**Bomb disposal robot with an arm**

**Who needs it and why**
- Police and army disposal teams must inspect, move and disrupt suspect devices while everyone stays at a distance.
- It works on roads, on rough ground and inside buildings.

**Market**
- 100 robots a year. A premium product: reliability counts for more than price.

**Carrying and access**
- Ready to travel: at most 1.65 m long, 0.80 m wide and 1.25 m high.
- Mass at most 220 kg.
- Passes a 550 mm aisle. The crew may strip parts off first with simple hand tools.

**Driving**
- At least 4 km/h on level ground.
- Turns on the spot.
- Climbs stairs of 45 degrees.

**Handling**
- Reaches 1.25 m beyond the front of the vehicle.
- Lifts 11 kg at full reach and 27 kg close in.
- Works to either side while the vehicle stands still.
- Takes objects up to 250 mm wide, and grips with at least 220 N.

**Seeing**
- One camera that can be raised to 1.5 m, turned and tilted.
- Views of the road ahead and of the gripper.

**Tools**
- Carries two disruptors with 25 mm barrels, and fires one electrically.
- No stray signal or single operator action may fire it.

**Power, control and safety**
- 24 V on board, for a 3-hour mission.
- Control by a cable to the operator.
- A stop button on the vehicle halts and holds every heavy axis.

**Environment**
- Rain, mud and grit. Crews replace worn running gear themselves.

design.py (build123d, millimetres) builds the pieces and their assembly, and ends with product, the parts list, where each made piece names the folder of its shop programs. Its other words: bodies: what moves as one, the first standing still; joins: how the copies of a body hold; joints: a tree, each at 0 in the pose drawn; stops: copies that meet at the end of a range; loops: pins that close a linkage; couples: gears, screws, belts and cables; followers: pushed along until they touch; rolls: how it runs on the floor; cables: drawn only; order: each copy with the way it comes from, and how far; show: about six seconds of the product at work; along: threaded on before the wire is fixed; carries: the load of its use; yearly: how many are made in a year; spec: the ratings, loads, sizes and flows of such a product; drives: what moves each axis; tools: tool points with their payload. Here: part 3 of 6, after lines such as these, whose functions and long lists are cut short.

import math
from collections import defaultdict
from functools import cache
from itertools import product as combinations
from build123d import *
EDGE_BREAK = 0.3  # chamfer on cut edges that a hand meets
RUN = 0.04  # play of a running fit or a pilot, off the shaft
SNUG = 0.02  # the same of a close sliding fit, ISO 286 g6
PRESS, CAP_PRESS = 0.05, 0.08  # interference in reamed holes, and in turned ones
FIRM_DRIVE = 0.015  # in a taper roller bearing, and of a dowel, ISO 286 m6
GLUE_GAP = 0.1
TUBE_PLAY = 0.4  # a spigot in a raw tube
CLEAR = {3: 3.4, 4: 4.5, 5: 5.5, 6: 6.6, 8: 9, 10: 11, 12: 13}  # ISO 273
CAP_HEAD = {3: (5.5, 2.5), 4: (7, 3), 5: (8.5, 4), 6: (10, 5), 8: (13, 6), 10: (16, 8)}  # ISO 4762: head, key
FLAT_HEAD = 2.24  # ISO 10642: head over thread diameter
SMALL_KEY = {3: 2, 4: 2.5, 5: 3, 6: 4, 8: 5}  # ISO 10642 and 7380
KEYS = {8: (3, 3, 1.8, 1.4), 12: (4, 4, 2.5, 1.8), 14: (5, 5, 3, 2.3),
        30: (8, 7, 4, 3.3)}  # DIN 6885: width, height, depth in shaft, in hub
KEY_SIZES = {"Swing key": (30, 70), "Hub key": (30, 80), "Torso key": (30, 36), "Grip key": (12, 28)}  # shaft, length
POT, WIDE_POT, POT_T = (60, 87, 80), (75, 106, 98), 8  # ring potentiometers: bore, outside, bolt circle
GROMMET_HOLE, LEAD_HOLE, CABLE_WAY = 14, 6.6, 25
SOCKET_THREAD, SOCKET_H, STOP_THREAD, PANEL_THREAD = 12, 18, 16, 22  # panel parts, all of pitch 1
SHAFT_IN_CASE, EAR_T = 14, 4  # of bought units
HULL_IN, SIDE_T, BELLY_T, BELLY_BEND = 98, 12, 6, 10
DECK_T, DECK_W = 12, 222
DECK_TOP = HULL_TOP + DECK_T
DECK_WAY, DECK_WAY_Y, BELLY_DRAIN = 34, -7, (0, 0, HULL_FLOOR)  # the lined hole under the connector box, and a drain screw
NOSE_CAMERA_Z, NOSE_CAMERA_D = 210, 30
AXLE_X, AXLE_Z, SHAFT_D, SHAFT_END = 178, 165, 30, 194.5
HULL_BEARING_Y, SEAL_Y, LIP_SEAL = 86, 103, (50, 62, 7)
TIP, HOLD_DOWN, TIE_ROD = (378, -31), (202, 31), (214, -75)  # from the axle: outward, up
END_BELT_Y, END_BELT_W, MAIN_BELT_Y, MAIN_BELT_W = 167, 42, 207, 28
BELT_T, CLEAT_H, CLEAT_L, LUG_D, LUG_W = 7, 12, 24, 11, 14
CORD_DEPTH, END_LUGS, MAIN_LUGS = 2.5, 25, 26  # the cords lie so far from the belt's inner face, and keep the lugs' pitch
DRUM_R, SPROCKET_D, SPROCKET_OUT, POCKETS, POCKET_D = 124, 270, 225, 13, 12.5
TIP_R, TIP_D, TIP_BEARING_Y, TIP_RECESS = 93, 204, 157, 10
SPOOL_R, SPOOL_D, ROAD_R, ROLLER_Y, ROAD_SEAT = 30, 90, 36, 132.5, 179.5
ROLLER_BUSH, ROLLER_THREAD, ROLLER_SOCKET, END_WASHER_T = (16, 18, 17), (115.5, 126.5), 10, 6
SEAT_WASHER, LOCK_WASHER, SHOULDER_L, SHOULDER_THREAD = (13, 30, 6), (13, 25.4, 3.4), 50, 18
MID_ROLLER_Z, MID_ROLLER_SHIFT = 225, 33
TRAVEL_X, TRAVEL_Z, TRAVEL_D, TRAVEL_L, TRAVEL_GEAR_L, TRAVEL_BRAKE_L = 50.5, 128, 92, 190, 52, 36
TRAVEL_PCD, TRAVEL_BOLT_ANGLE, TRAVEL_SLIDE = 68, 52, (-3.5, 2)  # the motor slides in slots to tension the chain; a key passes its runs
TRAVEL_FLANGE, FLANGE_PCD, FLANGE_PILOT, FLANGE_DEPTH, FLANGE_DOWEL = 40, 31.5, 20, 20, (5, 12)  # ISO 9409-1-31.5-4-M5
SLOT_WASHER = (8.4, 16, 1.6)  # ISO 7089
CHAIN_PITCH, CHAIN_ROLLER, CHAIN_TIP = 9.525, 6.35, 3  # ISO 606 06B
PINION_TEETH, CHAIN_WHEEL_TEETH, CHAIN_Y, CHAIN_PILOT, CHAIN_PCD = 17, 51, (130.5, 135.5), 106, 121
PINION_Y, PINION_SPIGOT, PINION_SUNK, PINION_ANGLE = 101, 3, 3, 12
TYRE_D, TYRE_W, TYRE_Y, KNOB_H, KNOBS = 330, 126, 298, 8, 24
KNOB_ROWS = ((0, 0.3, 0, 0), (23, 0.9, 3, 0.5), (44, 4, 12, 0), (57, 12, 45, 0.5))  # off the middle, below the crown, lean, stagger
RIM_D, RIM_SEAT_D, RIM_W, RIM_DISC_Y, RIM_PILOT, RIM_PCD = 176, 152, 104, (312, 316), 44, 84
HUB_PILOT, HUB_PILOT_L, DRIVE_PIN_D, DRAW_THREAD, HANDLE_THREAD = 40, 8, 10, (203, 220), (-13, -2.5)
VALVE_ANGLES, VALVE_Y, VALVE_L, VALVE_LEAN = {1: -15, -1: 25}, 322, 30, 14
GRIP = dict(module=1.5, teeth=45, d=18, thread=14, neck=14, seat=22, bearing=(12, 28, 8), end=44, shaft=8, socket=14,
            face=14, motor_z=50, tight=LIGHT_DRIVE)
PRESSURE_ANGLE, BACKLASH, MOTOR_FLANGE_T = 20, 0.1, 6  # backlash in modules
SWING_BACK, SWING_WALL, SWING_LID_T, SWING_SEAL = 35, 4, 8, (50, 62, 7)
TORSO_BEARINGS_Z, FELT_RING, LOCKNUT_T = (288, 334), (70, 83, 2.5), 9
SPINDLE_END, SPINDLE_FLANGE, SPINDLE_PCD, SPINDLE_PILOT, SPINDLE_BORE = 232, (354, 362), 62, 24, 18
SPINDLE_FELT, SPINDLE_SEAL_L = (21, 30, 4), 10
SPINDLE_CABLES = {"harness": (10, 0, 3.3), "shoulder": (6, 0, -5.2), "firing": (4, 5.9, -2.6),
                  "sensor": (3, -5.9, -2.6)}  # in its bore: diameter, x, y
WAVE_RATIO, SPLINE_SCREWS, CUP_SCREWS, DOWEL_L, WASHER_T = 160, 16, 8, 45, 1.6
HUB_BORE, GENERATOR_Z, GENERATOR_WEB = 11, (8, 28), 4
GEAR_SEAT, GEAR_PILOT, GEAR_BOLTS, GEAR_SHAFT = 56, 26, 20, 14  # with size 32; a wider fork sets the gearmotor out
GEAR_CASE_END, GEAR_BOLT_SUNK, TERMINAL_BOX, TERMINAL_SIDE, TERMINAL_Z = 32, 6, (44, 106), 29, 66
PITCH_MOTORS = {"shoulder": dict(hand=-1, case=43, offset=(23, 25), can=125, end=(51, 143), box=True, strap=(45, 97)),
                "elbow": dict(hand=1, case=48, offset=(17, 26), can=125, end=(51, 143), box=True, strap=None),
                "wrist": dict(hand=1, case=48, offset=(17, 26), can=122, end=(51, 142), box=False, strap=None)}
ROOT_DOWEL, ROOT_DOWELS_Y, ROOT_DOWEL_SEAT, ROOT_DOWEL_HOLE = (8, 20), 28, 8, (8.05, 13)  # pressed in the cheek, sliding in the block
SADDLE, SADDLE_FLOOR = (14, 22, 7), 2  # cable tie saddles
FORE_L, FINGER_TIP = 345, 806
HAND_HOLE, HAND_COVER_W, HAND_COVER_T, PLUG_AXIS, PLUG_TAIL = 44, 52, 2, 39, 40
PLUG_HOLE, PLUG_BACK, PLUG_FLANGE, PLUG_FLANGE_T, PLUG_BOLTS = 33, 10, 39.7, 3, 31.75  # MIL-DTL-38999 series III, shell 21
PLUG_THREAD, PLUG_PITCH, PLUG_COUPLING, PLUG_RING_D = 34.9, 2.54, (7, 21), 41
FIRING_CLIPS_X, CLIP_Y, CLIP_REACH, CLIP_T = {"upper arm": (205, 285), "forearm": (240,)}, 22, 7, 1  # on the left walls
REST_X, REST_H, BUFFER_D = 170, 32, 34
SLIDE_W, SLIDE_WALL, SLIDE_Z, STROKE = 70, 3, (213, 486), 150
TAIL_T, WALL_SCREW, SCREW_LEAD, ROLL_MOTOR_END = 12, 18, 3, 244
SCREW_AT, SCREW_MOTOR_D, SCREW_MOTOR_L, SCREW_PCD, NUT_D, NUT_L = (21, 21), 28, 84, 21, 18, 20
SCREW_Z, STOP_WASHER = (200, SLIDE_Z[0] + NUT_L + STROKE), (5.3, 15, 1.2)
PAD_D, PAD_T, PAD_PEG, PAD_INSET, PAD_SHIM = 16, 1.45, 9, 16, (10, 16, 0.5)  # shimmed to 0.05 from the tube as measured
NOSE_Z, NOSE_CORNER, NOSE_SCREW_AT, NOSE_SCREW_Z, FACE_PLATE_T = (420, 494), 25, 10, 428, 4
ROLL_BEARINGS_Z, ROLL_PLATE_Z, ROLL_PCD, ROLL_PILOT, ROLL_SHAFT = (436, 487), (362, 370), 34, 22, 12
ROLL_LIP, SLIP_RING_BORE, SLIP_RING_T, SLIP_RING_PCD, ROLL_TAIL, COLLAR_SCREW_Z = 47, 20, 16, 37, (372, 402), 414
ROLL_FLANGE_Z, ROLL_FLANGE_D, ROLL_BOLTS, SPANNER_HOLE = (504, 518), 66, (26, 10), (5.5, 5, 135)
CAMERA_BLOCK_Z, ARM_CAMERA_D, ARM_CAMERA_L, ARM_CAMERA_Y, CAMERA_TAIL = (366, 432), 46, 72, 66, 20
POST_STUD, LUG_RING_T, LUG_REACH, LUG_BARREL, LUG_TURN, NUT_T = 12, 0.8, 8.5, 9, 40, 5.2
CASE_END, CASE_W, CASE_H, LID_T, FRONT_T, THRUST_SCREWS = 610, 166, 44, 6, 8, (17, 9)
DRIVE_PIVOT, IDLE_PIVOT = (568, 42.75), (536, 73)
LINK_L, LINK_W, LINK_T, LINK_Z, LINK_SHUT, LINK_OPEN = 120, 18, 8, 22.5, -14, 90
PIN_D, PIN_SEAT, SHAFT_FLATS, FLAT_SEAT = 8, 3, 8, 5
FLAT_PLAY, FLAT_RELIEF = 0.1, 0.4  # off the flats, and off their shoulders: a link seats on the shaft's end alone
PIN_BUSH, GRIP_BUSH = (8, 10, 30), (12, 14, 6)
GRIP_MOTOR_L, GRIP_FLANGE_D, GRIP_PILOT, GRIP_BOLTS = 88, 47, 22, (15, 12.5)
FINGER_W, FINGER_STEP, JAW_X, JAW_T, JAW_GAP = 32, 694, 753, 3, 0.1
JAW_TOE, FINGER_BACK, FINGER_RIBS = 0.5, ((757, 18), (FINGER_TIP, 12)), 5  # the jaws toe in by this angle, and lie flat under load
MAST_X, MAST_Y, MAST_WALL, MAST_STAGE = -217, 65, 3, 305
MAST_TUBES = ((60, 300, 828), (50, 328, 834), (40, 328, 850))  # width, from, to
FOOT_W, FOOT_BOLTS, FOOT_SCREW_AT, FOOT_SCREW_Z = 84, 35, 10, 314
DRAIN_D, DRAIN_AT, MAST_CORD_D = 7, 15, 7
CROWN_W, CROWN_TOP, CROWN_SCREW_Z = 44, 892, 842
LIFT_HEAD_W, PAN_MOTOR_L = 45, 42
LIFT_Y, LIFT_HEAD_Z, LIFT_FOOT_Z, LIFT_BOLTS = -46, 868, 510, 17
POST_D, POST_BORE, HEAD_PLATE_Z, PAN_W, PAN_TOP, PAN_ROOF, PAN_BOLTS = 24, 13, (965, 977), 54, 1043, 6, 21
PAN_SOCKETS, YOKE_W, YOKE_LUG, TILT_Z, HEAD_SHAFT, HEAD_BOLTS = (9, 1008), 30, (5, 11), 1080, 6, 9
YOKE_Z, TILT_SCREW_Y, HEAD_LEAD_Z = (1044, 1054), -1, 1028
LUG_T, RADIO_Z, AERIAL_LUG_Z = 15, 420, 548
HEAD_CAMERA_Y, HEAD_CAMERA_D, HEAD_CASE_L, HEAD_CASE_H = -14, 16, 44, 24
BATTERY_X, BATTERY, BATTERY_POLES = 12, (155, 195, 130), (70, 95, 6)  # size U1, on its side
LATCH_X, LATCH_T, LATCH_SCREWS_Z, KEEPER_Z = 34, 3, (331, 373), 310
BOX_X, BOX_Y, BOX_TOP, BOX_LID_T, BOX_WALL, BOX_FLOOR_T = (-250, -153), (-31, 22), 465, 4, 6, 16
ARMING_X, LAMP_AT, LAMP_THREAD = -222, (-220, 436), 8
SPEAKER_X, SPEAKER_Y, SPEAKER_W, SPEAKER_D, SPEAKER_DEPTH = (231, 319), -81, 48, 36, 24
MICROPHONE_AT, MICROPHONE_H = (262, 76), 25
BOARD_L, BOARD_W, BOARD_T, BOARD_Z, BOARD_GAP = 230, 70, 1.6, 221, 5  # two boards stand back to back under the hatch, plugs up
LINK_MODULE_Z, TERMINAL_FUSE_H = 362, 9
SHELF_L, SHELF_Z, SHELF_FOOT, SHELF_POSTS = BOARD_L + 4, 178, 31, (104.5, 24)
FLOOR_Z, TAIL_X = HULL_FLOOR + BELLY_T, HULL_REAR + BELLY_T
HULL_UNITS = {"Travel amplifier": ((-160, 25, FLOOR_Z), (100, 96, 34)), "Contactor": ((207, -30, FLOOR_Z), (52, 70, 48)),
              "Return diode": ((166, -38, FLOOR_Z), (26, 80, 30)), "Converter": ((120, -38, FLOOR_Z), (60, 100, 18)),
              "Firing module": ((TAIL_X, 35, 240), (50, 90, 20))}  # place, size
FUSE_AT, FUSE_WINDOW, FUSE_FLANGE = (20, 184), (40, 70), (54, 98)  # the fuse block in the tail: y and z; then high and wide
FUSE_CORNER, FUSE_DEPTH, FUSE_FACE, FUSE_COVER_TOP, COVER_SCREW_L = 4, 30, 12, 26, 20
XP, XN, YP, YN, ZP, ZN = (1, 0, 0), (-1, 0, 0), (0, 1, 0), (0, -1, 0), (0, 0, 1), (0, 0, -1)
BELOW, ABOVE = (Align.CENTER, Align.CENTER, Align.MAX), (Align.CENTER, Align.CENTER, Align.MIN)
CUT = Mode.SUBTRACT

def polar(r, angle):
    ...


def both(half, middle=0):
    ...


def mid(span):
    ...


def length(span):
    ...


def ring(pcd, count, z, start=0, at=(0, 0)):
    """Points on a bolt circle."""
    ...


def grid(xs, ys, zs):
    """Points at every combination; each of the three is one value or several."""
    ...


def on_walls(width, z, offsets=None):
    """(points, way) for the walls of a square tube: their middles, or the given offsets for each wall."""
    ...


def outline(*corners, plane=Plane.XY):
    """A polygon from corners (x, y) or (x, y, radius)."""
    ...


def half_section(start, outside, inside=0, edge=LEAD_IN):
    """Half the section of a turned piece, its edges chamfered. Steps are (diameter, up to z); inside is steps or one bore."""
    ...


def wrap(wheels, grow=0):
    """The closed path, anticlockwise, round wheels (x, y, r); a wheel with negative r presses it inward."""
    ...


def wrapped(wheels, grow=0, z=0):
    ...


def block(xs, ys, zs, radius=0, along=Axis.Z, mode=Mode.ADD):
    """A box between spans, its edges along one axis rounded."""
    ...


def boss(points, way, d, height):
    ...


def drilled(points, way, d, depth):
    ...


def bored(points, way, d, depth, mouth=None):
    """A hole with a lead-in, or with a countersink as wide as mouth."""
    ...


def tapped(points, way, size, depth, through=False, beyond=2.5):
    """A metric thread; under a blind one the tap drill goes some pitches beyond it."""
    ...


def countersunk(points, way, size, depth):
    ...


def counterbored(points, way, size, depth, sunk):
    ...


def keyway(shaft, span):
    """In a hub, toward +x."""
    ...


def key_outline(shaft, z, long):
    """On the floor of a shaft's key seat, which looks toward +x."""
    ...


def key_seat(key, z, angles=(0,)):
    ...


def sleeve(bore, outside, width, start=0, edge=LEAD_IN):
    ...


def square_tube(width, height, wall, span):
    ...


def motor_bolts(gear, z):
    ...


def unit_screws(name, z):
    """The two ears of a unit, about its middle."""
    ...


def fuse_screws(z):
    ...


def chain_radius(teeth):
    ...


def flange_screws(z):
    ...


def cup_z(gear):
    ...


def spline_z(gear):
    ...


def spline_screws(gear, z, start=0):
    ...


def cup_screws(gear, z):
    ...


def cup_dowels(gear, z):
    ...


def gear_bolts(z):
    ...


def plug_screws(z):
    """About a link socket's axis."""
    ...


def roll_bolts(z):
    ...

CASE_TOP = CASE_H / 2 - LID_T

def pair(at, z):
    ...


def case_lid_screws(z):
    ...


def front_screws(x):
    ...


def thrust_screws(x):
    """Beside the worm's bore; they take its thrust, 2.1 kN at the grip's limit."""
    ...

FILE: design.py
def make_gripper_case():
    back, seat = ROLL_FLANGE_Z[1], DRIVE_PIVOT[0] - GRIP["seat"] - GRIP["bearing"][2]
    with BuildPart() as case:
        block((back, CASE_END), both(CASE_W / 2), (-CASE_H / 2, CASE_TOP), 4)
        drilled(pair(DRIVE_PIVOT, CASE_TOP), ZP, 73, 2 * CASE_TOP)
        bored([(CASE_END, 0, 0)], XP, GRIP["bearing"][1], CASE_END - seat)
        drilled([(back, 0, 0)], XN, GRIP_PILOT, seat - back)
        drilled(pair(DRIVE_PIVOT, -CASE_TOP), ZP, GRIP_BUSH[1], LID_T)
        bored(pair(IDLE_PIVOT, CASE_TOP), ZP, PIN_BUSH[1], CASE_H)
        tapped(case_lid_screws(CASE_TOP), ZP, 3, 8)
        tapped(front_screws(CASE_END), XP, 3, 9)
        tapped(thrust_screws(CASE_END), XP, 4, 9.5)
        tapped([(back, y, z) for y, z, _ in roll_bolts(0)], XN, 5, 12.5)
        tapped(grid(back, both(GRIP_BOLTS[0]), both(GRIP_BOLTS[1])), XN, 3, 6)
    return case.part


def make_gripper_lid():
    top = CASE_H / 2
    with BuildPart() as lid:
        block((ROLL_FLANGE_Z[1], CASE_END), both(CASE_W / 2), (CASE_TOP, top), 4)
        drilled(pair(DRIVE_PIVOT, top), ZP, GRIP_BUSH[1], LID_T)
        drilled(pair(IDLE_PIVOT, top), ZP, PIN_D + 0.5, LID_T)
        countersunk(case_lid_screws(top), ZP, 3, LID_T)
    return lid.part


def make_gripper_front():
    with BuildPart() as plate:
        block((0, FRONT_T), both(CASE_W / 2 - 4), both(CASE_H / 2), 3, Axis.X)
        countersunk(front_screws(FRONT_T), XP, 3, FRONT_T)
        countersunk(thrust_screws(FRONT_T), XP, 4, FRONT_T)
    return plate.part


def make_thrust_ring():
    return sleeve(22, GRIP["bearing"][1] - 0.2, CASE_END - DRIVE_PIVOT[0] - GRIP["seat"] - GRIP["bearing"][2])


def make_grip_shaft():
    end, flat = LINK_Z + FLAT_SEAT, FLAT_SEAT + FLAT_RELIEF
    with BuildPart() as shaft:
        revolve(half_section(-end, [(GRIP_BUSH[0] - RUN, end)]))
        with Locations(*grid(0, both(SHAFT_FLATS / 2 + 2), both(end - flat / 2))):
            Box(GRIP_BUSH[0], 4 + FLAT_PLAY, flat, mode=CUT)
        key_seat("Grip key", 0)
        tapped([(0, 0, end)], ZP, 4, 10.5)
        tapped([(0, 0, -end)], ZN, 4, 10.5)
    return shaft.part


def make_link_pin():
    end = LINK_Z + PIN_SEAT
    with BuildPart() as pin:
        revolve(half_section(-end, [(PIN_D - RUN, end)]))
        tapped([(0, 0, end)], ZP, 4, 9)
        tapped([(0, 0, -end)], ZN, 4, 9)
    return pin.part


def make_idle_link():
    with BuildPart() as link:
        with BuildSketch():
            with Locations((LINK_L / 2, 0)):
                SlotCenterToCenter(LINK_L, LINK_W)
        extrude(amount=LINK_T)
        drilled(grid((0, LINK_L), 0, 0), ZN, PIN_D, PIN_SEAT)
        countersunk(grid((0, LINK_L), 0, LINK_T), ZP, 4, LINK_T)
    return link.part


def make_drive_link():
    with BuildPart() as link:
        extrude(wrapped([(0, 0, 11.5), (LINK_L, 0, LINK_W / 2)]), LINK_T, ZP)
        with BuildSketch():
            SlotOverall(17.5, SHAFT_FLATS)
        extrude(amount=FLAT_SEAT, mode=CUT)
        drilled([(LINK_L, 0, 0)], ZN, PIN_D, PIN_SEAT)
        countersunk(grid((0, LINK_L), 0, LINK_T), ZP, 4, LINK_T)
    return link.part


def link_end(pivot):
    along, across = polar(LINK_L, LINK_SHUT)
    return pivot[0] + along, pivot[1] + across


def make_finger():
    """A V notch for round things lies behind the flat jaw, whose back is ribbed."""
    jaw, (knuckle, tip) = JAW_T + JAW_GAP, FINGER_BACK
    heel = jaw + (FINGER_TIP - JAW_X + 1) * math.tan(math.radians(JAW_TOE))
    ribs = [Vector(*knuckle, CASE_H / 2) + (Vector(tip) - Vector(knuckle)) * (k + 1) / (FINGER_RIBS + 1) for k in range(FINGER_RIBS)]
    with BuildPart() as finger:
        extrude(outline((678, jaw, 6), (697, jaw), (724, 26, 7), (JAW_X - 1, heel), (FINGER_TIP, jaw), (*tip, 3), (*knuckle, 12),
                        (724, 44, 14), (690, 38, 14), (655, 62, 12), (635, 47, 8)), CASE_H / 2, both=True)
        drilled([at + Vector(0, 5.8) for at in ribs], ZP, 13, CASE_H)
        for span in ((FINGER_W / 2, CASE_H / 2), (-CASE_H / 2, -FINGER_W / 2)):
            block((FINGER_STEP, FINGER_TIP), (0, 60), span, mode=CUT)
        bored([(*link_end(pivot), CASE_H / 2) for pivot in (DRIVE_PIVOT, IDLE_PIVOT)], ZP, PIN_BUSH[1], CASE_H)
    return finger.part


def make_jaw_pad():
    with BuildPart() as pad:
        with BuildSketch():
            RectangleRounded(FINGER_TIP - JAW_X - 1, FINGER_W - 1, 2)
        extrude(amount=JAW_T)
    return pad.part


# ======== Mast

FOOT_SCREWS = dict.fromkeys((XP, XN, YP, YN), both(FOOT_SCREW_AT))


def mast_fit(stage):
    return MAST_TUBES[stage][0] - 2 * MAST_WALL - TUBE_PLAY


def make_mast_foot():
    """A grommet seals the cord's hole; rain that runs down the tubes leaves by two grooves and the outer tube's drain holes."""
    plate, top = MAST_TUBES[0][1], MAST_TUBES[1][1]
    with BuildPart() as foot:
        block(both(FOOT_W / 2), both(FOOT_W / 2), (DECK_TOP, plate), 5)
        block(both(mast_fit(0) / 2), both(mast_fit(0) / 2), (plate, top), 3)
        drilled([(0, 0, top)], ZP, GROMMET_HOLE, top - DECK_TOP)
        for y in both(DRAIN_AT):
            block(both(FOOT_W / 2), both(DRAIN_D / 2, y), both(DRAIN_D / 2, top), mode=CUT)
        drilled(grid(both(FOOT_BOLTS), both(FOOT_BOLTS), plate), ZP, CLEAR[6], plate - DECK_TOP)
        for points, way in on_walls(mast_fit(0), FOOT_SCREW_Z, FOOT_SCREWS):
            tapped(points, way, 5, 10)
    return foot.part


def stop_pad_z(stage):
    """After one stage's travel, pads at this height meet those in the mouth of the next wider tube."""
    return MAST_TUBES[stage - 1][2] - PAD_INSET - PAD_D - MAST_STAGE


def mast_tube(stage, screw=None, screw_z=None, offsets=None):
    """With peg holes for its foot and stop pads, outside, and for the pads in its mouth."""
    width, foot, mouth = MAST_TUBES[stage]
    with BuildPart() as tube:
        add(square_tube(width, width, MAST_WALL, (foot, mouth)))
        chamfer(tube.faces().sort_by(Axis.Z)[-1].edges(), EDGE_BREAK)
        for z in [foot + PAD_INSET, stop_pad_z(stage)] * (stage > 0) + [mouth - PAD_INSET] * (stage < 2):
            for points, way in on_walls(width, z):
                drilled(points, way, PAD_PEG, MAST_WALL)
        for points, way in on_walls(width, screw_z, offsets) if screw else []:
            countersunk(points, way, screw, MAST_WALL)
    return tube.part


def make_outer_mast_tube():
    with BuildPart() as tube:
        add(mast_tube(0, 5, FOOT_SCREW_Z, FOOT_SCREWS))
        for points, way in on_walls(MAST_TUBES[0][0], MAST_TUBES[1][1] - 0.5, dict.fromkeys((XP, XN), both(DRAIN_AT))):
            drilled(points, way, DRAIN_D, MAST_WALL)
    return tube.part


def make_middle_mast_tube():
    return mast_tube(1)


def make_inner_mast_tube():
    return mast_tube(2, 4, CROWN_SCREW_Z)


def make_actuator_lug():
    with BuildPart() as lug:
        wall = -MAST_TUBES[0][0] / 2
        extrude(outline((-12, wall), (-12, LIFT_Y - 12, 8), (12, LIFT_Y - 12, 8), (12, wall)), -LUG_T)
        drilled([(0, LIFT_Y, 0)], ZP, CLEAR[6], LUG_T)
    return lug.part


RADIO_SCREWS = grid(-40, both(14), 22)


def make_radio_bracket():
    """The radio box, when it is fitted, drops into the slot."""
    with BuildPart() as bracket:
        block((-66, 0), both(25), (0, 36), 2)
        block((-52, -28), both(25), (22, 36), mode=CUT)
        tapped(RADIO_SCREWS, ZP, 6, 22, through=True)
    return bracket.part

def make_mast_crown():
    mouth = MAST_TUBES[2][2]
    with BuildPart() as crown:
        block(both(CROWN_W / 2), both(CROWN_W / 2), (mouth, CROWN_TOP), 2)
        block(both(mast_fit(2) / 2), both(mast_fit(2) / 2), (mouth - 24, mouth), 2)
        drilled([(0, 0, CROWN_TOP)], ZP, POST_BORE, CROWN_TOP - mouth + 24)
        tapped(grid(both(LIFT_BOLTS), -CROWN_W / 2, LIFT_HEAD_Z), YN, 5, 13)
        drilled([(0, -CROWN_W / 2, LIFT_HEAD_Z)], YN, 9, CROWN_W / 2)  # for the actuator's lead
        for points, way in on_walls(mast_fit(2), CROWN_SCREW_Z):
            tapped(points, way, 4, 6.5)
    return crown.part


def make_head_post():
    return sleeve(POST_BORE, POST_D, HEAD_PLATE_Z[0] - CROWN_TOP)


def pan_bolts(z):
    return grid(both(PAN_BOLTS), both(PAN_BOLTS), z)


def make_head_plate():
    with BuildPart() as plate:
        block((-30, 68), both(32), HEAD_PLATE_Z, 6)
        drilled([(0, 0, HEAD_PLATE_Z[1])], ZP, POST_BORE, length(HEAD_PLATE_Z))
        drilled(pan_bolts(HEAD_PLATE_Z[1]), ZP, CLEAR[3], length(HEAD_PLATE_Z))
        drilled(grid(52, both(18), HEAD_PLATE_Z[1]), ZP, CLEAR[6], length(HEAD_PLATE_Z))
    return plate.part


def pan_sockets():
    return grid(both(PAN_SOCKETS[0]), -PAN_W / 2, PAN_SOCKETS[1])


def make_pan_housing():
    floor = HEAD_PLATE_Z[1]
    with BuildPart() as housing:
        block(both(PAN_W / 2), both(PAN_W / 2), (floor, PAN_TOP), 5)
        drilled([(0, 0, floor)], ZN, 42, PAN_TOP - PAN_ROOF - floor)
        drilled([(0, 0, PAN_TOP)], ZP, HEAD_SHAFT + 1, PAN_ROOF)
        countersunk(grid(both(HEAD_BOLTS), 0, PAN_TOP), ZP, 3, PAN_ROOF)
        tapped(pan_bolts(floor), ZN, 3, 9)
        tapped(pan_sockets(), YN, SOCKET_THREAD, 14, through=True)
        drilled([(0, PAN_W / 2, HEAD_LEAD_Z)], YP, LEAD_HOLE, 12)  # for the head's lead
    return housing.part


def make_pan_yoke():
    with BuildPart() as yoke:
        block(both(YOKE_W / 2), both(YOKE_LUG[1]), YOKE_Z)
        block(both(YOKE_W / 2), YOKE_LUG, (YOKE_Z[1], TILT_Z + 12))
        bored([(0, 0, YOKE_Z[0])], ZN, HEAD_SHAFT, length(YOKE_Z))
        tapped([(YOKE_W / 2, 0, mid(YOKE_Z))], XP, 3, YOKE_W / 2, through=True)
        drilled([(0, YOKE_LUG[0], TILT_Z)], YN, HEAD_SHAFT + 1, length(YOKE_LUG))
        countersunk(grid(both(HEAD_BOLTS), YOKE_LUG[0], TILT_Z), YN, 3, length(YOKE_LUG))
    return yoke.part


def make_head_camera_case():
    """About the tilt axis."""
    face = YOKE_LUG[0] - 1
    with BuildPart() as case:
        block(both(HEAD_CASE_L / 2), (HEAD_CAMERA_Y - 12, face), both(HEAD_CASE_H / 2), 2, Axis.Y)
        bored([(HEAD_CASE_L / 2, HEAD_CAMERA_Y, 0)], XP, HEAD_CAMERA_D, HEAD_CASE_L)
        bored([(0, face, 0)], YP, HEAD_SHAFT, face - HEAD_CAMERA_Y)
        tapped([(0, TILT_SCREW_Y, HEAD_CASE_H / 2)], ZP, 3, HEAD_CASE_H / 2, through=True)
    return case.part


# ======== Bought: standard parts

def hex_socket(z, key, depth):
    with BuildSketch(Plane.XY.offset(z), mode=Mode.PRIVATE) as socket:
        RegularPolygon(key / 2, 6, major_radius=False)
    extrude(socket.sketch, -depth, mode=CUT)


def make_cap_screw(size, long):
    head, key = CAP_HEAD[size]
    with BuildPart() as screw:
        revolve(half_section(-long, [(size, 0), (head, size)], edge=0))
        hex_socket(size, key, 0.55 * size)
    return screw.part


def make_flat_screw(size, long):
    with BuildPart() as screw:
        Cylinder(size / 2, long, align=BELOW)
        Cone(size / 2, FLAT_HEAD * size / 2, (FLAT_HEAD - 1) * size / 2, align=BELOW)
        hex_socket(0, SMALL_KEY[size], 0.44 * size)
    return screw.part


def make_button_screw(size, long):
    with BuildPart() as screw:
        revolve(half_section(-long, [(size, 0), (1.9 * size, 0.55 * size)], edge=0))
        fillet(screw.edges().group_by(Axis.Z)[-1], 0.47 * size)
        hex_socket(0.55 * size, SMALL_KEY[size], 0.33 * size)
    return screw.part


def make_set_screw(size, long):
    with BuildPart() as screw:
        Cylinder(size / 2, long, align=BELOW)
        chamfer(screw.edges().group_by(Axis.Z)[0], 0.12 * size)
        hex_socket(0, size / 2, 0.39 * long)
    return screw.part


def make_wheel_bolt():
    with BuildPart() as bolt:
        with BuildSketch():
            RegularPolygon(6.5, 6, major_radius=False)
        extrude(amount=5.3)
        Cylinder(4, 16, align=BELOW)
    return bolt.part


def make_shoulder_screw():
    """ISO 7379."""
    with BuildPart() as screw:
        revolve(half_section(-SHOULDER_THREAD, [(12, 0), (ROLLER_BUSH[0] - RUN, SHOULDER_L), (24, SHOULDER_L + 11)], edge=0))
        hex_socket(SHOULDER_L + 11, 8, 6)
    return screw.part


def raceway(bearing, play):
    """The steps between a bearing's rings; its balls or rollers are one rib on the inner ring"""
    bore, outside, width = bearing
    land, rib = (bore + share * (outside - bore) + 2 * play for share in (0.32, 0.6))
    return [(land, width / 3 - play), (rib, 2 * width / 3 + play), (land, width)]


def make_inner_ring(bearing):
    with BuildPart() as race:
        revolve(half_section(0, raceway(bearing, 0), bearing[0], 0))
        chamfer([edge for edge in race.edges().filter_by(GeomType.CIRCLE) if abs(2 * edge.radius - bearing[0]) < 0.01], 0.3)
    return race.part


def make_outer_ring(bearing):
    with BuildPart() as race:
        revolve(half_section(0, [bearing[1:]], raceway(bearing, 0.05), 0))
        chamfer([edge for edge in race.edges().filter_by(GeomType.CIRCLE) if abs(2 * edge.radius - bearing[1]) < 0.01], 0.3)
    return race.part


def make_key(name):
    shaft, long = KEY_SIZES[name]
    with BuildPart() as key:
        extrude(key_outline(shaft, 0, long), KEYS[shaft][1])
    return key.part


def make_drive_pin():
    with BuildPart() as pin:
        revolve(half_section(0, [(DRIVE_PIN_D + PRESS, 12), (DRIVE_PIN_D, 24)], edge=1))  # the grooved half is drawn plain
    return pin.part


def make_seat_washer():
    return sleeve(*SEAT_WASHER, edge=0)


def make_lock_washer():
    return sleeve(*LOCK_WASHER, edge=0)


def make_tip_washer():
    return sleeve(8.4, 24, 2, edge=0)


def make_roller_bush():
    bore, outside, long = ROLLER_BUSH
    with BuildPart() as bush:
        revolve(half_section(1 - long, [(outside + PRESS, 0), (24, 1)], bore, 0))
    return bush.part


def bush(bore, outside, long):
    return sleeve(bore, outside + PRESS, long, edge=0)


def make_pin_bush():
    return bush(*PIN_BUSH)


def make_grip_bush():
    return bush(*GRIP_BUSH)


def make_pillar():
    return sleeve(4.3, 8, NOSE_Z[0] - ROLL_PLATE_Z[1], edge=0)


def make_board_spacer():
    return sleeve(3.2, 6, BOARD_GAP, edge=0)


def make_shelf_post():
    with BuildPart() as post:
        with BuildSketch():
            RegularPolygon(5, 6, major_radius=False, rotation=30)
        extrude(amount=SHELF_Z - FLOOR_Z)
        Cylinder(3, BELLY_T, align=BELOW)
        tapped([(0, 0, SHELF_Z - FLOOR_Z)], ZP, 6, 12, through=True)
    return post.part


def make_nut():
    """ISO 4032 M6."""
    with BuildPart() as nut:
        with BuildSketch():
            RegularPolygon(5, 6, major_radius=False, rotation=30)
            Circle(3, mode=CUT)
        extrude(amount=NUT_T)
    return nut.part


def make_slot_washer():
    return sleeve(*SLOT_WASHER, edge=0)


def make_pinion_dowel():
    d, long = FLANGE_DOWEL
    return sleeve(0, d + FIRM_DRIVE, long, -long / 2)


def make_swing_seal():
    return sleeve(*SWING_SEAL)


def make_end_cap(gear):
    """A steel cup in rubber."""
    outside, width = gear["cap"]
    with BuildPart() as cap:
        revolve(half_section(0, [(outside, width)], [(0, 2), (outside - 4, width)]))
    return cap.part


def make_deck_liner():
    with BuildPart() as liner:
        revolve(half_section(-DECK_T - BOX_FLOOR_T - 1, [(DECK_WAY + PRESS, 0), (DECK_WAY + 4, 2)], DECK_WAY - 3))
    return liner.part


def make_spindle_seal():
    """Slit to each hole, so that it goes round cables that carry their plugs; the slits are left out."""
    with BuildPart() as seal:
        Cylinder(SPINDLE_BORE / 2 + 0.3, SPINDLE_SEAL_L, align=BELOW)
        for cable_d, x, y in SPINDLE_CABLES.values():
            drilled([(x, y, 0)], ZP, cable_d, SPINDLE_SEAL_L)
    return seal.part


def make_lip_seal():
    return sleeve(*LIP_SEAL)


def make_o_ring(gear):
    with BuildPart() as seal:
        Torus(gear["spline"][0] / 2 - 0.6, 0.75)
    return seal.part


def make_cup_dowel(gear):
    return sleeve(0, gear["dowels"][1] + FIRM_DRIVE, DOWEL_L, -DOWEL_L)


def make_root_dowel():
    d, long = ROOT_DOWEL
    return sleeve(0, d + FIRM_DRIVE, long, -ROOT_DOWEL_SEAT)


def make_cup_washer(gear):
    return sleeve(*gear["washer"], WASHER_T, edge=0)


def make_pad_shim():
    return sleeve(*PAD_SHIM, edge=0)


def make_stop_washer():
    return sleeve(*STOP_WASHER, edge=0)


def make_locknut():
    """KMK 6; its locking insert is left out."""
    with BuildPart() as nut:
        revolve(half_section(-LOCKNUT_T, [(45, 0)], SHAFT_D))
        with PolarLocations(22.5, 4):
            Box(4, 5, LOCKNUT_T, align=BELOW, mode=CUT)
    return nut.part


def make_grommet(cable_d):
    """Seals on its cable, and grips it."""
    hole, flange = (LEAD_HOLE, 9.5) if cable_d <= 3 else (GROMMET_HOLE, 18)
    with BuildPart() as grommet:
        revolve(half_section(-4, [(hole, 0), (flange, 2)], cable_d, 0))
    return grommet.part


def make_socket():
    """A panel socket with its keyed plug."""
    with BuildPart() as socket:
        revolve(half_section(-6, [(SOCKET_THREAD, 0), (16, 11), (11, SOCKET_H)]))
    return socket.part


def make_link_socket():
    with BuildPart() as socket:
        revolve(half_section(-PLUG_BACK, [(PLUG_HOLE - 2, 0), (PLUG_THREAD, PLUG_COUPLING[1])]))
        block(both(PLUG_FLANGE / 2), both(PLUG_FLANGE / 2), (0, PLUG_FLANGE_T), 3)
        drilled(plug_screws(PLUG_FLANGE_T), ZP, CLEAR[3], PLUG_FLANGE_T)
    return socket.part


def make_link_plug():
    """Its cable leaves toward -x."""
    start, seat = PLUG_COUPLING
    with BuildPart() as plug:
        revolve(half_section(start, [(PLUG_RING_D, seat + 7), (32, PLUG_AXIS + 11)], [(PLUG_THREAD, seat), (0, PLUG_AXIS + 11)]))
        boss([(0, 0, PLUG_AXIS)], XN, 18, PLUG_TAIL)
    return plug.part


def make_binding_post():
    with BuildPart() as post:
        revolve(half_section(-POST_STUD, [(6, 0), (12, 4), (7, 7), (11, 19)]))
    return post.part


def make_ring_lug():
    """Its barrel is bent up beside the nut, toward +x."""
    with BuildPart() as lug:
        extrude(wrapped([(0, 0, 6), (LUG_REACH, 0, 2.2)]), LUG_RING_T, ZP)
        boss([(LUG_REACH, 0, 0)], ZP, 3.5, LUG_BARREL)
        drilled([(0, 0, 0)], ZN, 6.4, LUG_RING_T)
    return lug.part


CLIP_AXIS = CLIP_T + SPINDLE_CABLES["firing"][0] / 2


def make_cable_clip():
    """A P-clip; its cable runs along x."""
    with BuildPart() as clip:
        block(both(4), (-4, CLIP_REACH), (0, CLIP_T))
        block(both(4), both(CLIP_AXIS, CLIP_REACH), (0, 2 * CLIP_AXIS), CLIP_AXIS - 0.5, Axis.X)
        drilled([(4, CLIP_REACH, CLIP_AXIS)], XP, SPINDLE_CABLES["firing"][0], 8)
        drilled([(0, 0, CLIP_T)], ZP, CLEAR[3], CLIP_T)
    return clip.part


def make_tie_saddle():
    """A cable lies along x between its two posts, and the tie passes through their windows."""
    long, wide, high = SADDLE
    with BuildPart() as saddle:
        block(both(long / 2), both(wide / 2), (0, high), 2)
        block(both(long / 2), both(wide / 2 - 4), (SADDLE_FLOOR, high), mode=CUT)
        block(both(3), both(wide / 2), (SADDLE_FLOOR + 1, high - 2), mode=CUT)
        drilled([(0, 0, SADDLE_FLOOR)], ZP, CLEAR[5], SADDLE_FLOOR)
    return saddle.part


def make_buffer():
    with BuildPart() as buffer:
        revolve(half_section(-12, [(8, 0), (BUFFER_D, BUFFER_D)], edge=0))
        fillet(buffer.edges().group_by(Axis.Z)[-1], 6)
    return buffer.part


def make_mount_knob():
    with BuildPart() as knob:
        revolve(half_section(-11, [(8, 0), (22, 12), (44, 28)], edge=0))
        fillet(knob.edges().group_by(Axis.Z)[-1], 4)
    return knob.part


# ======== Bought: wheels, belts and chain

def make_tyre():
    half, crown, bead = TYRE_W / 2, TYRE_D / 2 - KNOB_H, RIM_W / 2 - 3
    outside = [(RIM_SEAT_D / 2, bead), (RIM_D / 2, bead), (108, half, 30), (crown - 6, half, 24), (crown, 24, 60)]
    inside = [(RIM_SEAT_D / 2, bead - 9), (RIM_D / 2 + 2, bead - 9), (110, half - 7, 24), (crown - 9, half - 7, 18)]
    with BuildPart() as tyre:
        revolve(outline(*outside, *((r, -z, *bend) for r, z, *bend in outside[::-1] + inside), *inside[::-1],
                        plane=Plane.XZ).rotate(Axis.Z, 90 / KNOBS))
        knobs = [Rot(0, 0, (k + shift) * 360 / KNOBS) * Pos(TYRE_D / 2 - drop, 0, side * z) * Rot(0, 90 - side * lean, 0)
                 for z, drop, lean, shift in KNOB_ROWS for side in ((-1, 1) if z else (1,)) for k in range(KNOBS)]
        with Locations(*knobs):
            Box(19, 21, KNOB_H + 3, align=BELOW)
    return tyre.part


def make_rim():
    """The disc is dished toward the outside."""
    edge, disc = RIM_W / 2, [y - TYRE_Y for y in RIM_DISC_Y]
    flange, seat = RIM_D / 2, RIM_SEAT_D / 2
    with BuildPart() as rim:
        revolve(outline((RIM_PILOT / 2, disc[0]), (seat - 2.5, disc[0]), (seat - 2.5, -edge, 5), (flange, -edge),
                        (flange, 3 - edge), (seat, 3 - edge), (seat, edge - 3),
                        (flange, edge - 3), (flange, edge, 2), (seat - 2.5, edge, 5), (seat - 6, disc[1], 7),
                        (RIM_PILOT / 2, disc[1]), plane=Plane.XZ))
        drilled(ring(RIM_PCD, 4, disc[1], 45), ZP, CLEAR[8], length(disc))
        boss(ring(112, 4, disc[1]), ZP, 11, 4)  # the nuts that join the rim's halves
    return rim.part


def make_valve():
    inward, outward = polar(1, VALVE_LEAN)
    with BuildPart() as valve:
        boss([(RIM_SEAT_D / 2 - 2, 0, VALVE_Y - TYRE_Y)], (-inward, 0, outward), 8, VALVE_L)
        add(make_rim(), mode=CUT)
    return valve.part.solids().sort_by(SortBy.VOLUME)[-1]


def seated(edges, seats):
    """How far along a path the seats lie that its arcs pass through."""
    return sorted(sum(before.length for before in edges[:k]) + edge.length * edge.param_at_point(seat)
                  for k, edge in enumerate(edges) for seat in seats
                  if edge.geom_type == GeomType.CIRCLE and edge.distance_to(seat) < 1e-4)


def station(edges, along):
    """The place so far along a closed path, y inward."""
    along %= sum(edge.length for edge in edges)
    for edge in edges:
        if along <= edge.length:
            return Location(Plane(edge @ (along / edge.length), x_dir=edge % (along / edge.length), z_dir=ZP))
        along -= edge.length


LUG_PITCH = 2 * math.pi * (DRUM_R + CORD_DEPTH) / POCKETS  # of every belt, along its cords
SPROCKET_ANGLE = math.degrees(-AXLE_X % LUG_PITCH / (DRUM_R + CORD_DEPTH)) - 90  # of a pocket, with a lug midway between the axles


def belt(wheels, width, lugs):
    """Evenly spaced cleats, and behind each a drive lug. The first wheel is a sprocket."""
    cords = wrap(wheels, CORD_DEPTH)
    first = seated(cords, ring(2 * (DRUM_R + CORD_DEPTH), POCKETS, 0, SPROCKET_ANGLE, wheels[0]))[0]
    assert abs(sum(edge.length for edge in cords) - lugs * LUG_PITCH) < 0.3, "the path must be a whole number of pitches"
    with BuildPart() as track:
        extrude(wrapped(wheels, BELT_T), width / 2, both=True)
        extrude(wrapped(wheels), width / 2, both=True, mode=CUT)
        with Locations(*(station(cords, first + k * LUG_PITCH) * Pos(0, CORD_DEPTH) for k in range(lugs))):
            Cylinder(LUG_D / 2, LUG_W)
            with Locations((0, -BELT_T - CLEAT_H)):
                Box(CLEAT_L, CLEAT_H + 2, width - 1, align=(Align.CENTER, Align.MIN, Align.CENTER))
    return track.part


def make_end_belt():
    return belt([(0, 0, DRUM_R), (*TIP, TIP_R), (*HOLD_DOWN, -SPOOL_R - BELT_T - CLEAT_H)], END_BELT_W, END_LUGS)


def make_main_belt():
    return belt([(AXLE_X, 0, DRUM_R), (0, MID_ROLLER_Z - AXLE_Z, -SPOOL_R - BELT_T - CLEAT_H), (-AXLE_X, 0, DRUM_R)],
                MAIN_BELT_W, MAIN_LUGS)


TRAVEL_AT = (TRAVEL_X - AXLE_X, TRAVEL_Z - AXLE_Z)


def make_chain():
    """Sixty-four links in two straight runs; their plates are drawn as two bands."""
    big, small, plate = chain_radius(CHAIN_WHEEL_TEETH), chain_radius(PINION_TEETH), 4
    wheels = [(0, 0, big), (*TRAVEL_AT, small)]
    gaps = ring(2 * big, CHAIN_WHEEL_TEETH, 0, SPROCKET_ANGLE) + ring(2 * small, PINION_TEETH, 0, PINION_ANGLE, TRAVEL_AT)
    path = wrap(wheels)
    marks = seated(path, gaps)
    spans = zip(marks, marks[1:] + [marks[0] + sum(edge.length for edge in path)])
    rollers = [station(path, a + k * (b - a) / links) for a, b in spans for links in [round((b - a) / CHAIN_PITCH)] for k in range(links)]
    with BuildPart() as chain:
        for z in both(4.3):
            extrude(wrapped(wheels, plate, z), 1.4, both=True)
        extrude(wrapped(wheels, -plate), 6, both=True, mode=CUT)
        with Locations(*rollers):
            Cylinder(CHAIN_ROLLER / 2, 12.5)
    return chain.part


# ======== Bought: motors, gears and sensors

def flat_of(d):
    """From a motor shaft's axis to its flat."""
    return d / 2 - (1 if d >= 10 else 0.5)


def motor_shaft(d, span):
    """A shaft with a flat toward +y."""
    with BuildPart() as shaft:
        revolve(half_section(span[0], [(d - 0.02, span[1])], edge=0.3))
        block(both(d), (flat_of(d), d), span, mode=CUT)
    return shaft.part


def keyed_shaft(d, span, key):
    """A gearmotor's shaft with its key toward +x."""
    with BuildPart() as shaft:
        revolve(half_section(span[0], [(d - 0.02, span[1])], edge=0.3))
        extrude(key_outline(d, mid(key), length(key)), KEYS[d][1])
    return shaft.part


def make_flanged_motor(gear):
    face, (d, long) = gear["motor_z"], gear["motor"]
    with BuildPart() as motor:
        revolve(half_section(face - 3, [(gear["pilot"] - RUN, face), (d, face + 0.42 * long), (d - 2, face + long)]))
        block(both(gear["side"] / 2), both(gear["side"] / 2), (face, face + MOTOR_FLANGE_T), 3)
        drilled(motor_bolts(gear, face), ZN, CLEAR[gear["bolt"]], MOTOR_FLANGE_T)
        drilled([(0, 0, face - 3)], ZN, gear["shaft"], SHAFT_IN_CASE + 3)
    return motor.part


def make_worm_motor_shaft(gear):
    tip = gear["end"] - gear["socket"] + 1
    return keyed_shaft(gear["shaft"], (tip, gear["motor_z"] + SHAFT_IN_CASE), (tip + 1, gear["end"] + 1))


def make_travel_motor():
    """Brake and encoder, motor, and a short gearhead with an output flange. A gasket on its face seals the slots; it is left out."""
    tail = HULL_IN - TRAVEL_L
    with BuildPart() as motor:
        revolve(half_section(tail, [(TRAVEL_D - 8, tail + TRAVEL_BRAKE_L), (TRAVEL_D - 2, HULL_IN - TRAVEL_GEAR_L), (TRAVEL_D, HULL_IN)]))
        tapped(ring(TRAVEL_PCD, 4, HULL_IN, TRAVEL_BOLT_ANGLE), ZP, 8, 15, through=True)
        drilled([(0, 0, PINION_Y)], ZP, TRAVEL_FLANGE + 0.1, FLANGE_DEPTH)
    return motor.part


def make_travel_shaft():
    """The gearhead's output flange."""
    with BuildPart() as shaft:
        revolve(half_section(PINION_Y - FLANGE_DEPTH, [(TRAVEL_FLANGE, PINION_Y)],
                             [(0, PINION_Y - PINION_SPIGOT - 1), (FLANGE_PILOT, PINION_Y)]))
        tapped(flange_screws(PINION_Y), ZP, 5, 10, through=True)
        drilled(ring(FLANGE_PCD, 1, PINION_Y), ZP, FLANGE_DOWEL[0] + SNUG, FLANGE_DOWEL[1] / 2 + 1)
    return shaft.part


def make_gear_case(joint):
    """The worm stage of a pitch gearmotor; the motor lies toward +x, and to the side that hand says."""
    hand, low, high = PITCH_MOTORS[joint]["hand"], GEAR_SEAT, GEAR_SEAT + PITCH_MOTORS[joint]["case"]
    with BuildPart() as case:
        for span, inset in (((low, high - 9), 0), ((high - 9, high - 8), 1), ((high - 8, high - 2), 0), ((high - 2, high), 4)):
            block((inset - 30, GEAR_CASE_END - inset), both(35 - inset, 2 * hand), span, 9 - inset)  # case, seam, lid and its raised panel
        boss([(-34, hand * 22, mid((low, high)))], XP, 24, 6)
        boss([(0, 0, high)], ZP, 30, 2)
        drilled([(0, 0, high + 2)], ZP, 9, 2)
        boss([(0, 0, low)], ZN, GEAR_PILOT - RUN, 4)
        counterbored(gear_bolts(high), ZP, 5, high - low, GEAR_BOLT_SUNK)
        drilled([(0, 0, low - 4)], ZN, GEAR_SHAFT, 40)
    return case.part


def make_pitch_motor(joint):
    """The can, with its brake and encoder at the end, and its terminal box and that box's strap where it has them."""
    hand, _, (across, out), can, (end_d, end), box, strap = PITCH_MOTORS[joint].values()
    axis = Plane(origin=(0, hand * across, GEAR_SEAT + out), z_dir=XP)
    with BuildPart() as motor:
        revolve(axis * half_section(GEAR_CASE_END, [(44, 42), (49, can), (end_d, end)], edge=1.5), Axis(axis.origin, XP))
        if strap:
            revolve(axis * half_section(strap[0], [(end_d, strap[1])]), Axis(axis.origin, XP))
            way = Vector(0, *polar(1, 90 - 50 * hand))
            boss([axis.origin + Vector(x, 0) + way * 24 for x in (strap[0] + 8, strap[1] - 8)], way, 5.5, 3.6)  # its screws' heads
        if box:
            block(TERMINAL_BOX, both(22, -hand * TERMINAL_SIDE), (GEAR_SEAT + 1, axis.origin.Z + 4), 4)
            block(both(15, mid(TERMINAL_BOX)), both(14), (GEAR_SEAT + 6, axis.origin.Z))
            boss([(TERMINAL_BOX[1], -hand * TERMINAL_SIDE, TERMINAL_Z)], XP, 17, SOCKET_H)
    return motor.part


def make_pitch_shaft():
    end = GENERATOR_Z[0] + GENERATOR_WEB
    with BuildPart() as shaft:
        add(keyed_shaft(GEAR_SHAFT, (end, GEAR_SEAT + 36), (end + 1, GENERATOR_Z[1] + 1)))
        tapped([(0, 0, end)], ZN, 5, 11, through=True)
    return shaft.part


def make_circular_spline(gear):
    (seat, face), (outside, thick, _, screw), (spigot, high) = spline_z(gear), gear["spline"], gear["spigot"]
    with BuildPart() as spline:
        revolve(half_section(seat - high, [(spigot, seat), (outside - SNUG, face)], gear["cup"] + 0.2))
        drilled(spline_screws(gear, face), ZP, CLEAR[screw], thick)
    return spline.part


def make_flexspline(gear):
    face, rim, (outside, bore, thick) = cup_z(gear), spline_z(gear)[1] - 1, gear["boss"]
    with BuildPart() as cup:
        revolve(half_section(face, [(outside, face + 1), (gear["cup"], rim)], [(bore, face + 2), (gear["cup"] - 2, rim)], 0))
        revolve(half_section(face, [(outside, face + thick)], bore, 0))
        drilled(cup_screws(gear, face), ZN, CLEAR[gear["bolts"][1]], thick)
        drilled(cup_dowels(gear, face), ZN, gear["dowels"][1], thick)
    return cup.part


def make_wave_generator(gear):
    """Its keyed hub drives the cam through an Oldham coupling; these and the end washer are one solid."""
    start, web, end = GENERATOR_Z[0], GENERATOR_Z[0] + GENERATOR_WEB, GENERATOR_Z[1]
    with BuildPart() as generator:
        revolve(half_section(start, [(30, web + 2), (gear["cup"] - 2.1, end)], [(CLEAR[5], web), (GEAR_SHAFT, end)]))
        keyway(GEAR_SHAFT, (web, end))
    return generator.part


def make_potentiometer(pot):
    bore, outside, pcd = pot
    with BuildPart() as case:
        revolve(half_section(0, [(outside, POT_T)], bore + 10.1))
        drilled(ring(pcd, 4, POT_T), ZP, CLEAR[3], POT_T)
    return case.part


def make_potentiometer_rotor(pot):
    return sleeve(pot[0] + GLUE_GAP, pot[0] + 10, POT_T - 1, 1)


def make_extension_motor():
    with BuildPart() as motor:
        revolve(half_section(SCREW_Z[0] - SCREW_MOTOR_L, [(SCREW_MOTOR_D - 2, SCREW_Z[0] - 32), (SCREW_MOTOR_D, SCREW_Z[0])]))
        tapped(ring(SCREW_PCD, 4, SCREW_Z[0], 45), ZP, 3, 8, through=True)
        drilled([(0, 0, SCREW_Z[0])], ZP, 12, SHAFT_IN_CASE)
    return motor.part


def make_lead_screw():
    with BuildPart() as screw:
        revolve(half_section(SCREW_Z[0] - SHAFT_IN_CASE, [(11.95, SCREW_Z[1])]))
        tapped([(0, 0, SCREW_Z[1])], ZP, 5, 12, through=True)
    return screw.part


def make_lead_nut():
    """Its thread floats 0.25 sideways in its holder, so that the screw takes no side load; both are one solid."""
    with BuildPart() as nut:
        revolve(half_section(SLIDE_Z[0], [(NUT_D, SLIDE_Z[0] + TAIL_T), (21, SLIDE_Z[0] + NUT_L)], 12.5, 0.2))
    return nut.part


def make_roll_motor():
    face = ROLL_PLATE_Z[0]
    with BuildPart() as motor:
        revolve(half_section(ROLL_MOTOR_END, [(32, face - 58), (42, face), (ROLL_PILOT - RUN, face + 4)]))
        tapped(ring(ROLL_PCD, 4, face), ZP, 4, 10, through=True)
        drilled([(0, 0, face + 4)], ZP, ROLL_SHAFT, SHAFT_IN_CASE + 4)
        drilled([(0, 0, face - SHAFT_IN_CASE)], ZN, ROLL_SHAFT + 4.1, 3.05)
    return motor.part


def make_roll_motor_shaft():
    start = ROLL_PLATE_Z[0] - SHAFT_IN_CASE
    with BuildPart() as shaft:
        add(keyed_shaft(ROLL_SHAFT, (start, ROLL_TAIL[1] - 3), (ROLL_TAIL[0] + 3, ROLL_TAIL[1] - 5)))
        boss([(0, 0, start)], ZP, ROLL_SHAFT + 4, 3)  # the planet carrier
    return shaft.part


def make_slip_ring():
    with BuildPart() as case:
        revolve(half_section(0, [(43, SLIP_RING_T)], 29.1))
        drilled(ring(SLIP_RING_PCD, 2, SLIP_RING_T, 135), ZP, CLEAR[3], SLIP_RING_T)
    return case.part


def make_slip_ring_rotor():
    """Its drive lug lies in the spindle's key slot."""
    with BuildPart() as rotor:
        revolve(half_section(2, [(29, SLIP_RING_T)], SLIP_RING_BORE + 0.1))
        block((SLIP_RING_BORE / 2 - 2, SLIP_RING_BORE / 2 + 1), both(KEYS[ROLL_SHAFT][0] / 2 - 0.05), (3, SLIP_RING_T - 1))
    return rotor.part


def make_grip_motor():
    """In the worm's coordinates."""
    face = GRIP["motor_z"]
    with BuildPart() as motor:
        revolve(half_section(face - 3, [(GRIP_PILOT - RUN, face), (GRIP_FLANGE_D, face + 3), (32, face + GRIP_MOTOR_L)],
                             edge=0.3))
        countersunk(grid(both(GRIP_BOLTS[0]), both(GRIP_BOLTS[1]), face + 3), ZP, 3, 3)
        drilled([(0, 0, face - 3)], ZN, GRIP["shaft"], SHAFT_IN_CASE + 3)
    return motor.part


def make_lift_actuator():
    """Head and outer tube of the mast's two-stage screw actuator."""
    wall = -CROWN_W / 2
    with BuildPart() as actuator:
        boss([(0, wall, LIFT_HEAD_Z)], YN, 48, LIFT_HEAD_W)
        boss([(0, LIFT_Y, LIFT_HEAD_Z)], ZN, 26, LIFT_HEAD_Z - LIFT_FOOT_Z - 24)
        block((-26, -15), both(17, LIFT_Y), both(14, LIFT_HEAD_Z))
        counterbored(grid(both(LIFT_BOLTS), wall - LIFT_HEAD_W, LIFT_HEAD_Z), YN, 5, LIFT_HEAD_W, 6)
        drilled([(0, LIFT_Y, LIFT_HEAD_Z)], ZP, 19, LIFT_HEAD_Z - LIFT_FOOT_Z)
    return actuator.part


def make_lift_motor():
    with BuildPart() as motor:
        revolve(half_section(26, [(40, 44), (43, 48), (46, 76)], edge=1))
    return motor.part


def make_lift_tube():
    return sleeve(12, 18.9, LIFT_HEAD_Z - LIFT_FOOT_Z - 22, LIFT_FOOT_Z + 22)


def make_lift_rod():
    with BuildPart() as rod:
        revolve(half_section(LIFT_FOOT_Z, [(22, LIFT_FOOT_Z + 22), (11.9, LIFT_HEAD_Z - 4)]))
        tapped([(0, 0, LIFT_FOOT_Z)], ZN, 6, 14, through=True)
    return rod.part


def make_pan_motor():
    with BuildPart() as motor:
        revolve(half_section(-PAN_MOTOR_L, [(20, -18), (25, 0)]))
        tapped(grid(both(HEAD_BOLTS), 0, 0), ZP, 3, 6, through=True)
        drilled([(0, 0, 0)], ZP, HEAD_SHAFT, SHAFT_IN_CASE)
    return motor.part


def make_tilt_motor():
    with BuildPart() as motor:
        block((-30, 24), both(11), (-20, 0), 4)
        tapped(grid(both(HEAD_BOLTS), 0, 0), ZP, 3, 6, through=True)
        drilled([(0, 0, 0)], ZP, HEAD_SHAFT, SHAFT_IN_CASE)
    return motor.part


def make_pan_shaft():
    return motor_shaft(HEAD_SHAFT, (-SHAFT_IN_CASE, 16.5))


def make_tilt_shaft():
    return motor_shaft(HEAD_SHAFT, (-SHAFT_IN_CASE, 16))


# ======== Bought: electrics and fittings

PLUS_POLE = (BATTERY[0] + BATTERY_POLES[2], -BATTERY_POLES[0], BATTERY_POLES[1])


def make_battery():
    """Its terminals look toward +x."""
    long, wide, high = BATTERY
    with BuildPart() as battery:
        block((0, long), both(wide / 2), (0, high), 5, Axis.X)
        boss(grid(long, both(BATTERY_POLES[0]), BATTERY_POLES[1]), XP, 16, BATTERY_POLES[2])
        tapped([PLUS_POLE], XP, 6, 9, through=True)
    return battery.part


def make_terminal_fuse():
    """Bolted on a battery's plus pole, under its boot."""
    with BuildPart() as fuse:
        block(both(10), both(10), (0, TERMINAL_FUSE_H), 3)
        drilled([(0, 0, TERMINAL_FUSE_H)], ZP, CLEAR[6], TERMINAL_FUSE_H)
    return fuse.part


def make_hull_unit(name):
    long, wide, high = HULL_UNITS[name][1]
    with BuildPart() as unit:
        block(both(long / 2), both(wide / 2), (0, EAR_T), 3)
        block(both(long / 2 - 1), both(wide / 2 - 11), (0, high), 4)
        drilled(unit_screws(name, EAR_T), ZP, CLEAR[4], EAR_T)
    return unit.part

def make_fuse_block():
    """A sealed panel block: its studs stand in the hull, and its fuses outside under the cover."""
    (high, wide), (flange_high, flange_wide) = FUSE_WINDOW, FUSE_FLANGE
    with BuildPart() as unit:
        block(both(flange_high / 2), both(flange_wide / 2), (0, EAR_T), 5)
        block(both(high / 2 - 0.5), both(wide / 2 - 0.5), (-FUSE_DEPTH, FUSE_FACE), FUSE_CORNER)
        tapped([(0, 0, FUSE_FACE)], ZP, 4, 8, through=True)
        drilled(fuse_screws(EAR_T), ZP, CLEAR[4], EAR_T)
    return unit.part


def make_fuse_cover():
    (high, wide), wall = FUSE_WINDOW, 2.5
    with BuildPart() as cover:
        block(both(high / 2 + 2), both(wide / 2 + 2), (EAR_T, FUSE_COVER_TOP), FUSE_CORNER + wall)
        fillet(cover.edges().group_by(Axis.Z)[-1], 3)
        block(both(high / 2 - 0.5), both(wide / 2 - 0.5), (EAR_T, FUSE_COVER_TOP - wall), FUSE_CORNER, mode=CUT)
        drilled([(0, 0, FUSE_COVER_TOP)], ZP, CLEAR[4], wall)
    return cover.part


def make_thumb_screw():
    with BuildPart() as screw:
        revolve(half_section(-COVER_SCREW_L, [(4, 0), (8, 4), (16, 9)]))
    return screw.part


def make_link_module():
    with BuildPart() as module:
        block(both(36), both(22), (0, EAR_T), 3)
        block(both(24), both(21), (0, 13), 2)
        drilled(grid(both(30), 0, EAR_T), ZP, CLEAR[4], EAR_T)
    return module.part


def make_isolator():
    with BuildPart() as switch:
        revolve(half_section(-30, [(PANEL_THREAD, 0), (42, 6), (30, 20)], edge=1))
        block(both(5), both(21), (20, 36), 3, Axis.X)
    return switch.part


def make_tether_socket():
    with BuildPart() as socket:
        revolve(half_section(-18, [(PANEL_THREAD, 0), (34, 4), (29, 20)], [(0, 8), (22, 20)]))
    return socket.part


def make_power_lamp():
    with BuildPart() as lamp:
        revolve(half_section(-14, [(LAMP_THREAD, 0), (13, 2), (9, 5)], edge=0))
        fillet(lamp.edges().group_by(Axis.Z)[-1], 2.5)
    return lamp.part


def make_stop_button():
    with BuildPart() as button:
        revolve(half_section(-18, [(STOP_THREAD, 0), (20, 6), (12, 9), (24, 16)], edge=0))
        fillet(button.edges().group_by(Axis.Z)[-1], 4)
    return button.part


def make_arming_switch():
    with BuildPart() as switch:
        revolve(half_section(-18, [(STOP_THREAD, 0), (20, 5)]))
        block(both(7), both(1), (5, 16), 4, Axis.Y)
    return switch.part


def make_latch():
    """An over-centre draw latch, about the cover's face; y is up."""
    low, high = LATCH_SCREWS_Z
    with BuildPart() as latch:
        block(both(11), (low - 5, high + 6), (0, LATCH_T), 3)
        block(both(9), (low + 9, high - 5), (0, 12), 3, Axis.X)
        block(both(9), (KEEPER_Z - 9, low + 12), (6, 10), 2)
        block(both(6), (KEEPER_Z - 6, low + 9), (6, 10), mode=CUT)
        drilled(grid(0, LATCH_SCREWS_Z, LATCH_T), ZP, CLEAR[3], LATCH_T)
    return latch.part


def make_latch_keeper():
    with BuildPart() as keeper:
        block(both(11), both(7, KEEPER_Z), (0, LATCH_T), 2)
        block(both(5.5), (KEEPER_Z - 6, KEEPER_Z - 4), (0, 12))
        drilled([(0, KEEPER_Z, LATCH_T)], ZP, CLEAR[3], LATCH_T)
    return keeper.part


def make_speaker():
    with BuildPart() as speaker:
        revolve(half_section(-SPEAKER_DEPTH, [(SPEAKER_D - GLUE_GAP, 0), (42, 3)], [(0, -4), (30, 3)]))
    return speaker.part


def make_microphone():
    with BuildPart() as microphone:
        block(both(8), both(22), (0, EAR_T), 2)
        block(both(7), both(8), (0, MICROPHONE_H))
        boss([(-20, 0, MICROPHONE_H)], XP, 22, 42)
        drilled(grid(0, both(17), EAR_T), ZP, CLEAR[4], EAR_T)
    return microphone.part


def make_windshield():
    with BuildPart() as foam:
        Cylinder(22, 38, align=ABOVE)
        fillet(foam.edges().filter_by(GeomType.CIRCLE), 10)
    return foam.part


def camera(start, steps, lens):
    with BuildPart() as case:
        revolve(half_section(start, steps))
        bored([(0, 0, steps[-1][1])], ZP, lens, 2, lens + 3)
    return case.part


def make_drive_camera():
    return camera(-34, [(NOSE_CAMERA_D - GLUE_GAP, 0), (42, 3)], 20)


def make_arm_camera():
    return camera(-13, [(CAMERA_TAIL - RUN, 0), (ARM_CAMERA_D, ARM_CAMERA_L)], 34)


def make_head_camera():
    return camera(-HEAD_CASE_L / 2, [(HEAD_CAMERA_D - GLUE_GAP, HEAD_CASE_L / 2)], 10)


# ======== Assembly: where each copy lies, what it moves with, and in which order it goes on

# Every screw is set with medium thread locker, which also seals its hole, and the deck plates, their seam, the mast's foot,
# the wrist's bulkhead and all covers are bedded in liquid gasket; neither is drawn or listed as a join

PLACES, BODIES = defaultdict(list), defaultdict(list)
JOINS, JOINTS, COUPLES, FOLLOWERS, LOOPS, DRIVES, STOPS = [], [], [], [], [], [], []
HOME, FLIP, LIFT_OUT = Location(), Rot(180, 0, 0), (0, 0, 300)


def spot(frame, point=(0, 0, 0)):
    return [round(v, 4) for v in (frame * Pos(*point)).position]


def aim(frame, way=ZP):
    return [round(v, 6) for v in (frame * Pos(*way)).position - frame.position]


def up(z):
    return Pos(0, 0, z)
